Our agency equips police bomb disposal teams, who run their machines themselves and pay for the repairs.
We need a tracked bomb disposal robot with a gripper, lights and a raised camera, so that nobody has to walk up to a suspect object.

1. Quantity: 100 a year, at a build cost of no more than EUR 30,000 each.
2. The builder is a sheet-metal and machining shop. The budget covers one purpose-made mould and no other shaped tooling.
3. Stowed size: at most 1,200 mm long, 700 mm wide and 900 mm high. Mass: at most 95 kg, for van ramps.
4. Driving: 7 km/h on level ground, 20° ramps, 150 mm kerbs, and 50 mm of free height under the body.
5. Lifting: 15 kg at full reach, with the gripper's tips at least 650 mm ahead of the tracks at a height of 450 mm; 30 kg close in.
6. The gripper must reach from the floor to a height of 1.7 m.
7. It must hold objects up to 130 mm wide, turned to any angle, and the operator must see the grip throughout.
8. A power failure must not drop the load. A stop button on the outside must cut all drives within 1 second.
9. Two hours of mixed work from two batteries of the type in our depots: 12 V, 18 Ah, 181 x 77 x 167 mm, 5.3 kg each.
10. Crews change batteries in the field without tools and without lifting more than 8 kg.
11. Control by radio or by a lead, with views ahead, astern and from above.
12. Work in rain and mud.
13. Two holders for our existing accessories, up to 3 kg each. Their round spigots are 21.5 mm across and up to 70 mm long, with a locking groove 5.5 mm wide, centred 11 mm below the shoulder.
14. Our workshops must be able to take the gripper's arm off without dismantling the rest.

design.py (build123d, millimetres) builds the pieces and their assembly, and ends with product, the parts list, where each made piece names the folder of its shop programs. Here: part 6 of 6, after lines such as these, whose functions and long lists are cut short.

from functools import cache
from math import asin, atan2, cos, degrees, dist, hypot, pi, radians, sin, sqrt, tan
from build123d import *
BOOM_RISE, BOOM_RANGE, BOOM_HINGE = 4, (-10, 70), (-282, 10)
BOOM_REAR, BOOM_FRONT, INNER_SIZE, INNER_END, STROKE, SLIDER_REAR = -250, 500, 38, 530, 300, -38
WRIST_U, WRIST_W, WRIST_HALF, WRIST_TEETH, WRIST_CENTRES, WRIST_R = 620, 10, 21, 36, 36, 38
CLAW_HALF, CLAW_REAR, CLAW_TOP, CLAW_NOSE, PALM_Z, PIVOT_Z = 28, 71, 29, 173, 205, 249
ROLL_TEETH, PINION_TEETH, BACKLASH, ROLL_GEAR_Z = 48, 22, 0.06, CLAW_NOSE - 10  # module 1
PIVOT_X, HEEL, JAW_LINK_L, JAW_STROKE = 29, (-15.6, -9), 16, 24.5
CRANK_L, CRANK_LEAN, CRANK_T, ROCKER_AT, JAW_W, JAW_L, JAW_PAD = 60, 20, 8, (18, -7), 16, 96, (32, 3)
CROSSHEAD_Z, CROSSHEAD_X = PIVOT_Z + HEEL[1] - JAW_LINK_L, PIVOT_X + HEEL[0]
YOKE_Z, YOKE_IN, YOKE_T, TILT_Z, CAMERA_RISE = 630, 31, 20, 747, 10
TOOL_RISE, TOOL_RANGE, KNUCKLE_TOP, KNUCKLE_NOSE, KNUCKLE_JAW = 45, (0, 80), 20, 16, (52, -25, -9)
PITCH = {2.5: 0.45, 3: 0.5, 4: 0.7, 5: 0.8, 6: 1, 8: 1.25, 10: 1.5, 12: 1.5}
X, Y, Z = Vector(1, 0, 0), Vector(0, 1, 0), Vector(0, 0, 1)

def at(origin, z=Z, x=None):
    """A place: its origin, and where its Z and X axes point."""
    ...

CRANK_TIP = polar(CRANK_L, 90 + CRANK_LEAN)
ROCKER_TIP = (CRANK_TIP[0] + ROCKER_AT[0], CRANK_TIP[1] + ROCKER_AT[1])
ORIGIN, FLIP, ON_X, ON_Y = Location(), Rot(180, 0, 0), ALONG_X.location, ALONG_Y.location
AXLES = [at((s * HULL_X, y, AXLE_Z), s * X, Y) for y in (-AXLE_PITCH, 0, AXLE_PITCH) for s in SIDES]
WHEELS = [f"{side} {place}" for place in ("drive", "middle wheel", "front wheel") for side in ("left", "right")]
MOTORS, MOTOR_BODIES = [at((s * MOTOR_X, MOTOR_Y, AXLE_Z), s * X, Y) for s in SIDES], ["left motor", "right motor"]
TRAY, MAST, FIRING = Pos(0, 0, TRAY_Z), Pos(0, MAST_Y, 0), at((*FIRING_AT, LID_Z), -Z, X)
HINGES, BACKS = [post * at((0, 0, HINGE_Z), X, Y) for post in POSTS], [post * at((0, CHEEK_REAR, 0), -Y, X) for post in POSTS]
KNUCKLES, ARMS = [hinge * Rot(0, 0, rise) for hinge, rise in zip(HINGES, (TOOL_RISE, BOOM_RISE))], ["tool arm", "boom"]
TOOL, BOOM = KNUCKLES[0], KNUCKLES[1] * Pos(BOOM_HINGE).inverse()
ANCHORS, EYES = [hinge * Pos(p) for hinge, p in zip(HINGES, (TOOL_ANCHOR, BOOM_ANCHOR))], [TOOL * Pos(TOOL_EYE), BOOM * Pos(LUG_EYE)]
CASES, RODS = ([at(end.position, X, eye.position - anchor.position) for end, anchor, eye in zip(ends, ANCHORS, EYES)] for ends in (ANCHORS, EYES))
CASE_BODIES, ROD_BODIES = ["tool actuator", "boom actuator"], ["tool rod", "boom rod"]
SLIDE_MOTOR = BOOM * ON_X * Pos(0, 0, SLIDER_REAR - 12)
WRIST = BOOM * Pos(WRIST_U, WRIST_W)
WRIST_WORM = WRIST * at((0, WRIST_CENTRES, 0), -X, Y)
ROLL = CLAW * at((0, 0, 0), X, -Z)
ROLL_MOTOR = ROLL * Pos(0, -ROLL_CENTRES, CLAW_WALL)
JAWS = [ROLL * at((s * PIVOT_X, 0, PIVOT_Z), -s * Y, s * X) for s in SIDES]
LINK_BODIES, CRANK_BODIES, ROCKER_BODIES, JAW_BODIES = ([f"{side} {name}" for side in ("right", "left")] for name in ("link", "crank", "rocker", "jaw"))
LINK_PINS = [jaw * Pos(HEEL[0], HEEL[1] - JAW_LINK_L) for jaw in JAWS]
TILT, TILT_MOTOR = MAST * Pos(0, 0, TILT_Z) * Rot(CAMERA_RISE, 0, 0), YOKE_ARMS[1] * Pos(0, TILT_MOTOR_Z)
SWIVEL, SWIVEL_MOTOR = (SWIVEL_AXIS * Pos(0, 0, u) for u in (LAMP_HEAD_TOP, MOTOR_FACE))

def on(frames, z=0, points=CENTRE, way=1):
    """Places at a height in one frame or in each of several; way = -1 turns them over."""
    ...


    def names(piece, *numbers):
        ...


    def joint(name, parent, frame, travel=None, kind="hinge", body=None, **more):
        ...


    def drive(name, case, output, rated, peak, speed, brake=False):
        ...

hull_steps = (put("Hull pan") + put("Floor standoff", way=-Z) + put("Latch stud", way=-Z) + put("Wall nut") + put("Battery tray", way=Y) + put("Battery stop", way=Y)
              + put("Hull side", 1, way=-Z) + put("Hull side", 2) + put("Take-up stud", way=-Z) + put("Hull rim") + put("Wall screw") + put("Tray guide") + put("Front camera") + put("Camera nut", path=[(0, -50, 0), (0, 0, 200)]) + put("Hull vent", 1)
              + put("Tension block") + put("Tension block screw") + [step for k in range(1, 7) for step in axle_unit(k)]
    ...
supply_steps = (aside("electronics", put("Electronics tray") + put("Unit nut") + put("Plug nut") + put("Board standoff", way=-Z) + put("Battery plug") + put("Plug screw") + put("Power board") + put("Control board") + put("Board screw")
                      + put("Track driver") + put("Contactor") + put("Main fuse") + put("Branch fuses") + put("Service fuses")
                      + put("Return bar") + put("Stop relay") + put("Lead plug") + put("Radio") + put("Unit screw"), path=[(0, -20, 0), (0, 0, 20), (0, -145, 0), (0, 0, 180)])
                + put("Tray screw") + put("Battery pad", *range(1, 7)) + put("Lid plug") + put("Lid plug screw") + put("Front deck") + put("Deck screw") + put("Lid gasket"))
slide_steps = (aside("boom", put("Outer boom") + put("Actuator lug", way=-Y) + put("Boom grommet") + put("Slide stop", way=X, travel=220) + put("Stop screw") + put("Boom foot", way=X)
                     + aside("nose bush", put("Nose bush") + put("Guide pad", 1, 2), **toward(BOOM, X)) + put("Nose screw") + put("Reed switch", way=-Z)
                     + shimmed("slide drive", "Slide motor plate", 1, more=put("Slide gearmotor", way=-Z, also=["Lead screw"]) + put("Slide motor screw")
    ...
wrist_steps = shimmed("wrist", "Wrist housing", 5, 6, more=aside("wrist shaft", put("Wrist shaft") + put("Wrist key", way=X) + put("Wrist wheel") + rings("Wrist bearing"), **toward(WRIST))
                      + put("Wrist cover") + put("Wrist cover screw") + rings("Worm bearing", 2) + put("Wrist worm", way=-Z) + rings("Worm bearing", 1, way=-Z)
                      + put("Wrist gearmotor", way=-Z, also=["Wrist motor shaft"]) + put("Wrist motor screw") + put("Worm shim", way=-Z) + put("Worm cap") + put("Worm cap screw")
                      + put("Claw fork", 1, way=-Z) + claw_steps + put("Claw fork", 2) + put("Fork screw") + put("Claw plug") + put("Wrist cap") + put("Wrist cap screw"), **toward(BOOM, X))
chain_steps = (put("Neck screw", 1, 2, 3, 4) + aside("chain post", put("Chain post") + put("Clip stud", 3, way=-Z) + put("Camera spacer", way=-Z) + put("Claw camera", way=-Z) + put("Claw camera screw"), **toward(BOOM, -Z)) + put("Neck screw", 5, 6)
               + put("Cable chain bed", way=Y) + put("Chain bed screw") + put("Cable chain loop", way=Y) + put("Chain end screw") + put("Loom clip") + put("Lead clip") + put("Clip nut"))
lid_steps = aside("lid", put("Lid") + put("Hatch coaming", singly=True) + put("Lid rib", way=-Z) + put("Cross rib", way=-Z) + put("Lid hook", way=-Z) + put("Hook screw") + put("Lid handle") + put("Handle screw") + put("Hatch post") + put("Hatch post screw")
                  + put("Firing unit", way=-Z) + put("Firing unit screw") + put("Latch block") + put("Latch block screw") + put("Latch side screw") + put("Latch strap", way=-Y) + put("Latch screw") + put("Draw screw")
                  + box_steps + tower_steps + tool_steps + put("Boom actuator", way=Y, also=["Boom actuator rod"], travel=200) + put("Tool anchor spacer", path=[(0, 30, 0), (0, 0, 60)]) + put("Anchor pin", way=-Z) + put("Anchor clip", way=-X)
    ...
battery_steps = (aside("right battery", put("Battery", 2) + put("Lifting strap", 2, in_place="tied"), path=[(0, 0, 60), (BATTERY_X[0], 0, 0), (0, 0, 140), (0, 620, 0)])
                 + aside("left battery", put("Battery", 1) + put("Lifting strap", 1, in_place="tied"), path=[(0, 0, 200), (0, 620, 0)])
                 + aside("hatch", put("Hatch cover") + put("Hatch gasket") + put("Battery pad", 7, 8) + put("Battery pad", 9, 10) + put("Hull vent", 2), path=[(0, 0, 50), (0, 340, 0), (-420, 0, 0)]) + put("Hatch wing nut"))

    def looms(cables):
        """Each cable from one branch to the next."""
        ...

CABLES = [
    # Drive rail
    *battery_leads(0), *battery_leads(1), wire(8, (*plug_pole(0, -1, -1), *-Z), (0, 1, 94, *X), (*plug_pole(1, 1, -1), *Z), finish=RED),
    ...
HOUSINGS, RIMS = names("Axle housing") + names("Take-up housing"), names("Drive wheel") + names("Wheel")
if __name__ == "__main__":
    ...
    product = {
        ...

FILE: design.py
        "joints": [
            *(joint(name, "hull", at(axle.position, -X)) for name, axle in zip(WHEELS + MOTOR_BODIES, AXLES + MOTORS)),
            # Below the level, the controller raises the claw before it lowers the boom
            joint("shoulder", "hull", HINGES[1], [end - BOOM_RISE for end in BOOM_RANGE], body="boom", after={"wrist": 90}),
            joint("tool arm", "hull", HINGES[0], [end - TOOL_RISE for end in TOOL_RANGE]),
            *(joint(name, "hull", frame) for name, frame in zip(CASE_BODIES, CASES)),
            *(joint(name, case, frame * ON_X, kind="slide") for name, case, frame in zip(ROD_BODIES, CASE_BODIES, CASES)),
            joint("slide", "boom", BOOM * ON_X, [0, STROKE], "slide"),
            joint("lead screw", "boom", SLIDE_MOTOR),
            joint("wrist", "slide", WRIST, [-25, 170], body="claw"),
            joint("wrist worm", "slide", WRIST_WORM),
            joint("claw roll", "claw", on(ROLL, CLAW_NOSE + 12)[0], body="palm", after={"wrist": 90}),
            joint("roll pinion", "claw", ROLL_MOTOR),
            joint("grip", "palm", on(ROLL, CROSSHEAD_Z)[0], [0, JAW_STROKE], "slide", body="crosshead"),
            joint("jaw screw", "palm", on(ROLL, PALM_Z)[0]),
            *(joint(name, "palm", frame * FLIP) for name, frame in zip(CRANK_BODIES + ROCKER_BODIES, JAWS + on(JAWS, 0, [ROCKER_AT]))),
            *(joint(name, crank, frame) for name, crank, frame in zip(JAW_BODIES, CRANK_BODIES, on(JAWS, 0, [CRANK_TIP]))),
            *(joint(name, "crosshead", frame) for name, frame in zip(LINK_BODIES, LINK_PINS)),
            joint("pan", "hull", on(MAST, 620)[0], body="yoke"),
            joint("tilt", "yoke", TILT * ON_X, [-45 - CAMERA_RISE, 90 - CAMERA_RISE], body="camera"),
            joint("tilt motor", "yoke", TILT_MOTOR),
            joint("lamp swivel", "tool arm", SWIVEL, [-180, 0], body="lamps"),
        ],
        "stops": [
            *({"joint": "lamp swivel", "at": end, "between": ["Lamp swivel-1", "Swivel pin-1"]} for end in (-180, 0)),
            {"joint": "slide", "at": 0, "between": ["Boom slider-1", "Slide motor plate-1"]}, {"joint": "slide", "at": STROKE, "between": ["Boom slider-1", "Slide stop-1"]},
            {"joint": "grip", "at": 0, "between": names("Jaw pad")}, {"joint": "grip", "at": JAW_STROKE, "between": ["Crosshead-1", "Jaw stop-1"]},
        ],
        "loops": [{"between": pair, "at": frame.position, "axis": frame.z_axis.direction}
                  for *pair, frame in zip(LINK_BODIES + JAW_BODIES + ROD_BODIES, CRANK_BODIES + ROCKER_BODIES + ARMS, on(JAWS, 0, [HEEL]) + on(JAWS, 0, [ROCKER_TIP]) + EYES)],
        "couples": [
            *({"follows": MOTOR_BODIES[k], "drive": WHEELS[k], "between": [f"Motor sprocket-{k + 1}", f"Axle sprocket-{k + 1}"], "belt": f"Drive chain-{k + 1}"} for k in (0, 1)),
            *({"follows": WHEELS[k], "drive": WHEELS[k % 2], "between": [RIMS[k], RIMS[k % 2]], "belt": f"Track carcass-{k % 2 + 1}"} for k in range(2, 6)),
            {"follows": "lead screw", "drive": "slide", "ratio": -360 / 3, "between": ["Lead screw-1", "Lead nut-1"], "unit": True},
            {"follows": "wrist worm", "drive": "wrist", "ratio": WRIST_TEETH, "between": ["Wrist worm-1", "Wrist wheel-1"], "unit": True},
            {"follows": "roll pinion", "drive": "claw roll", "ratio": -ROLL_TEETH / PINION_TEETH, "between": ["Roll pinion-1", "Roll gear-1"]},
            {"follows": "jaw screw", "drive": "grip", "ratio": -360 / PITCH[6], "between": ["Jaw screw-1", "Crosshead-1"]},
            {"follows": "tilt motor", "drive": "tilt", "between": ["Small pulley-1", "Large pulley-1"], "belt": "Tilt belt-1"},
        ],
        "rolls": {"along": [0, 1, 0], "wheels": [list(pair) for pair in zip(WHEELS, RIMS)]},
        "drives": [
            *(drive(WHEELS[k], f"Drive gearmotor-{k + 1}", f"Drive motor shaft-{k + 1}", 24, 60, 1080, True) for k in (0, 1)),
            # The actuators' forces at their shortest levers, 91 and 21
            drive("shoulder", "Boom actuator-1", "Boom actuator rod-1", 360, 450, 6, True),
            drive("tool arm", "Tool actuator-1", "Tool actuator rod-1", 15, 20, 19),
            drive("lamp swivel", "Swivel gearmotor-1", "Swivel motor shaft-1", 1, 1.5, 45),
            drive("slide", "Slide gearmotor-1", "Lead screw-1", 400, 700, 25),
            drive("wrist", "Wrist gearmotor-1", "Wrist motor shaft-1", 55, 70, 14),
            drive("claw roll", "Roll gearmotor-1", "Roll motor shaft-1", 15, 19, 60, True),
            drive("grip", "Jaw gearmotor-1", "Jaw screw-1", 1800, 2200, 4.5),
            drive("pan", "Pan gearmotor-1", "Pan motor shaft-1", 1, 1.5, 45),
            drive("tilt", "Tilt gearmotor-1", "Tilt motor shaft-1", 1, 2, 30),
        ],
        # 15 kg at full reach, at a standstill or creeping on level ground; 30 kg close in, with the claw hanging.
        # From the joints' angles, the boom actuator's current and the inclinometer the controller limits reach, speed and braking on any ground
        "tools": [{"on": "Palm-1", "at": (ROLL * Pos(0, 0, PIVOT_Z + JAW_L - JAW_PAD[0] / 2)).position, "payload_kg": 15}],
        "cables": list(looms(CABLES)),
        "order": hull_steps + supply_steps + lid_steps + slide_steps + wrist_steps + chain_steps + battery_steps,
        "show": [
            {"move": {"shoulder": 30, "wrist": 60, "tool arm": -25, "pan": 35, "tilt": -20}, "seconds": 1.2},
            {"move": {"roll": 300, "lamp swivel": -180, "pan": 0, "grip": JAW_STROKE}, "seconds": 1.1},
            {"move": {"shoulder": -8, "slide": 250, "wrist": 35, "tool arm": -40, "tilt": -35}, "seconds": 1.4},
            {"move": {"grip": 4}, "seconds": 0.5},
            {"move": {"shoulder": 50, "slide": 60, "wrist": 60, "claw roll": 90, "tool arm": 10, "tilt": 15}, "seconds": 1.4},
            {"move": {"roll": 0, "pan": -25, "claw roll": 180}, "seconds": 0.9},
        ],
        "spec": {"grams": 82000, "volts": 24, "watts": 1200, "run_hours": 2, "loads": [{"on": "Palm-1", "newtons": 294, "way": [0, 0, -1]}]},
    }
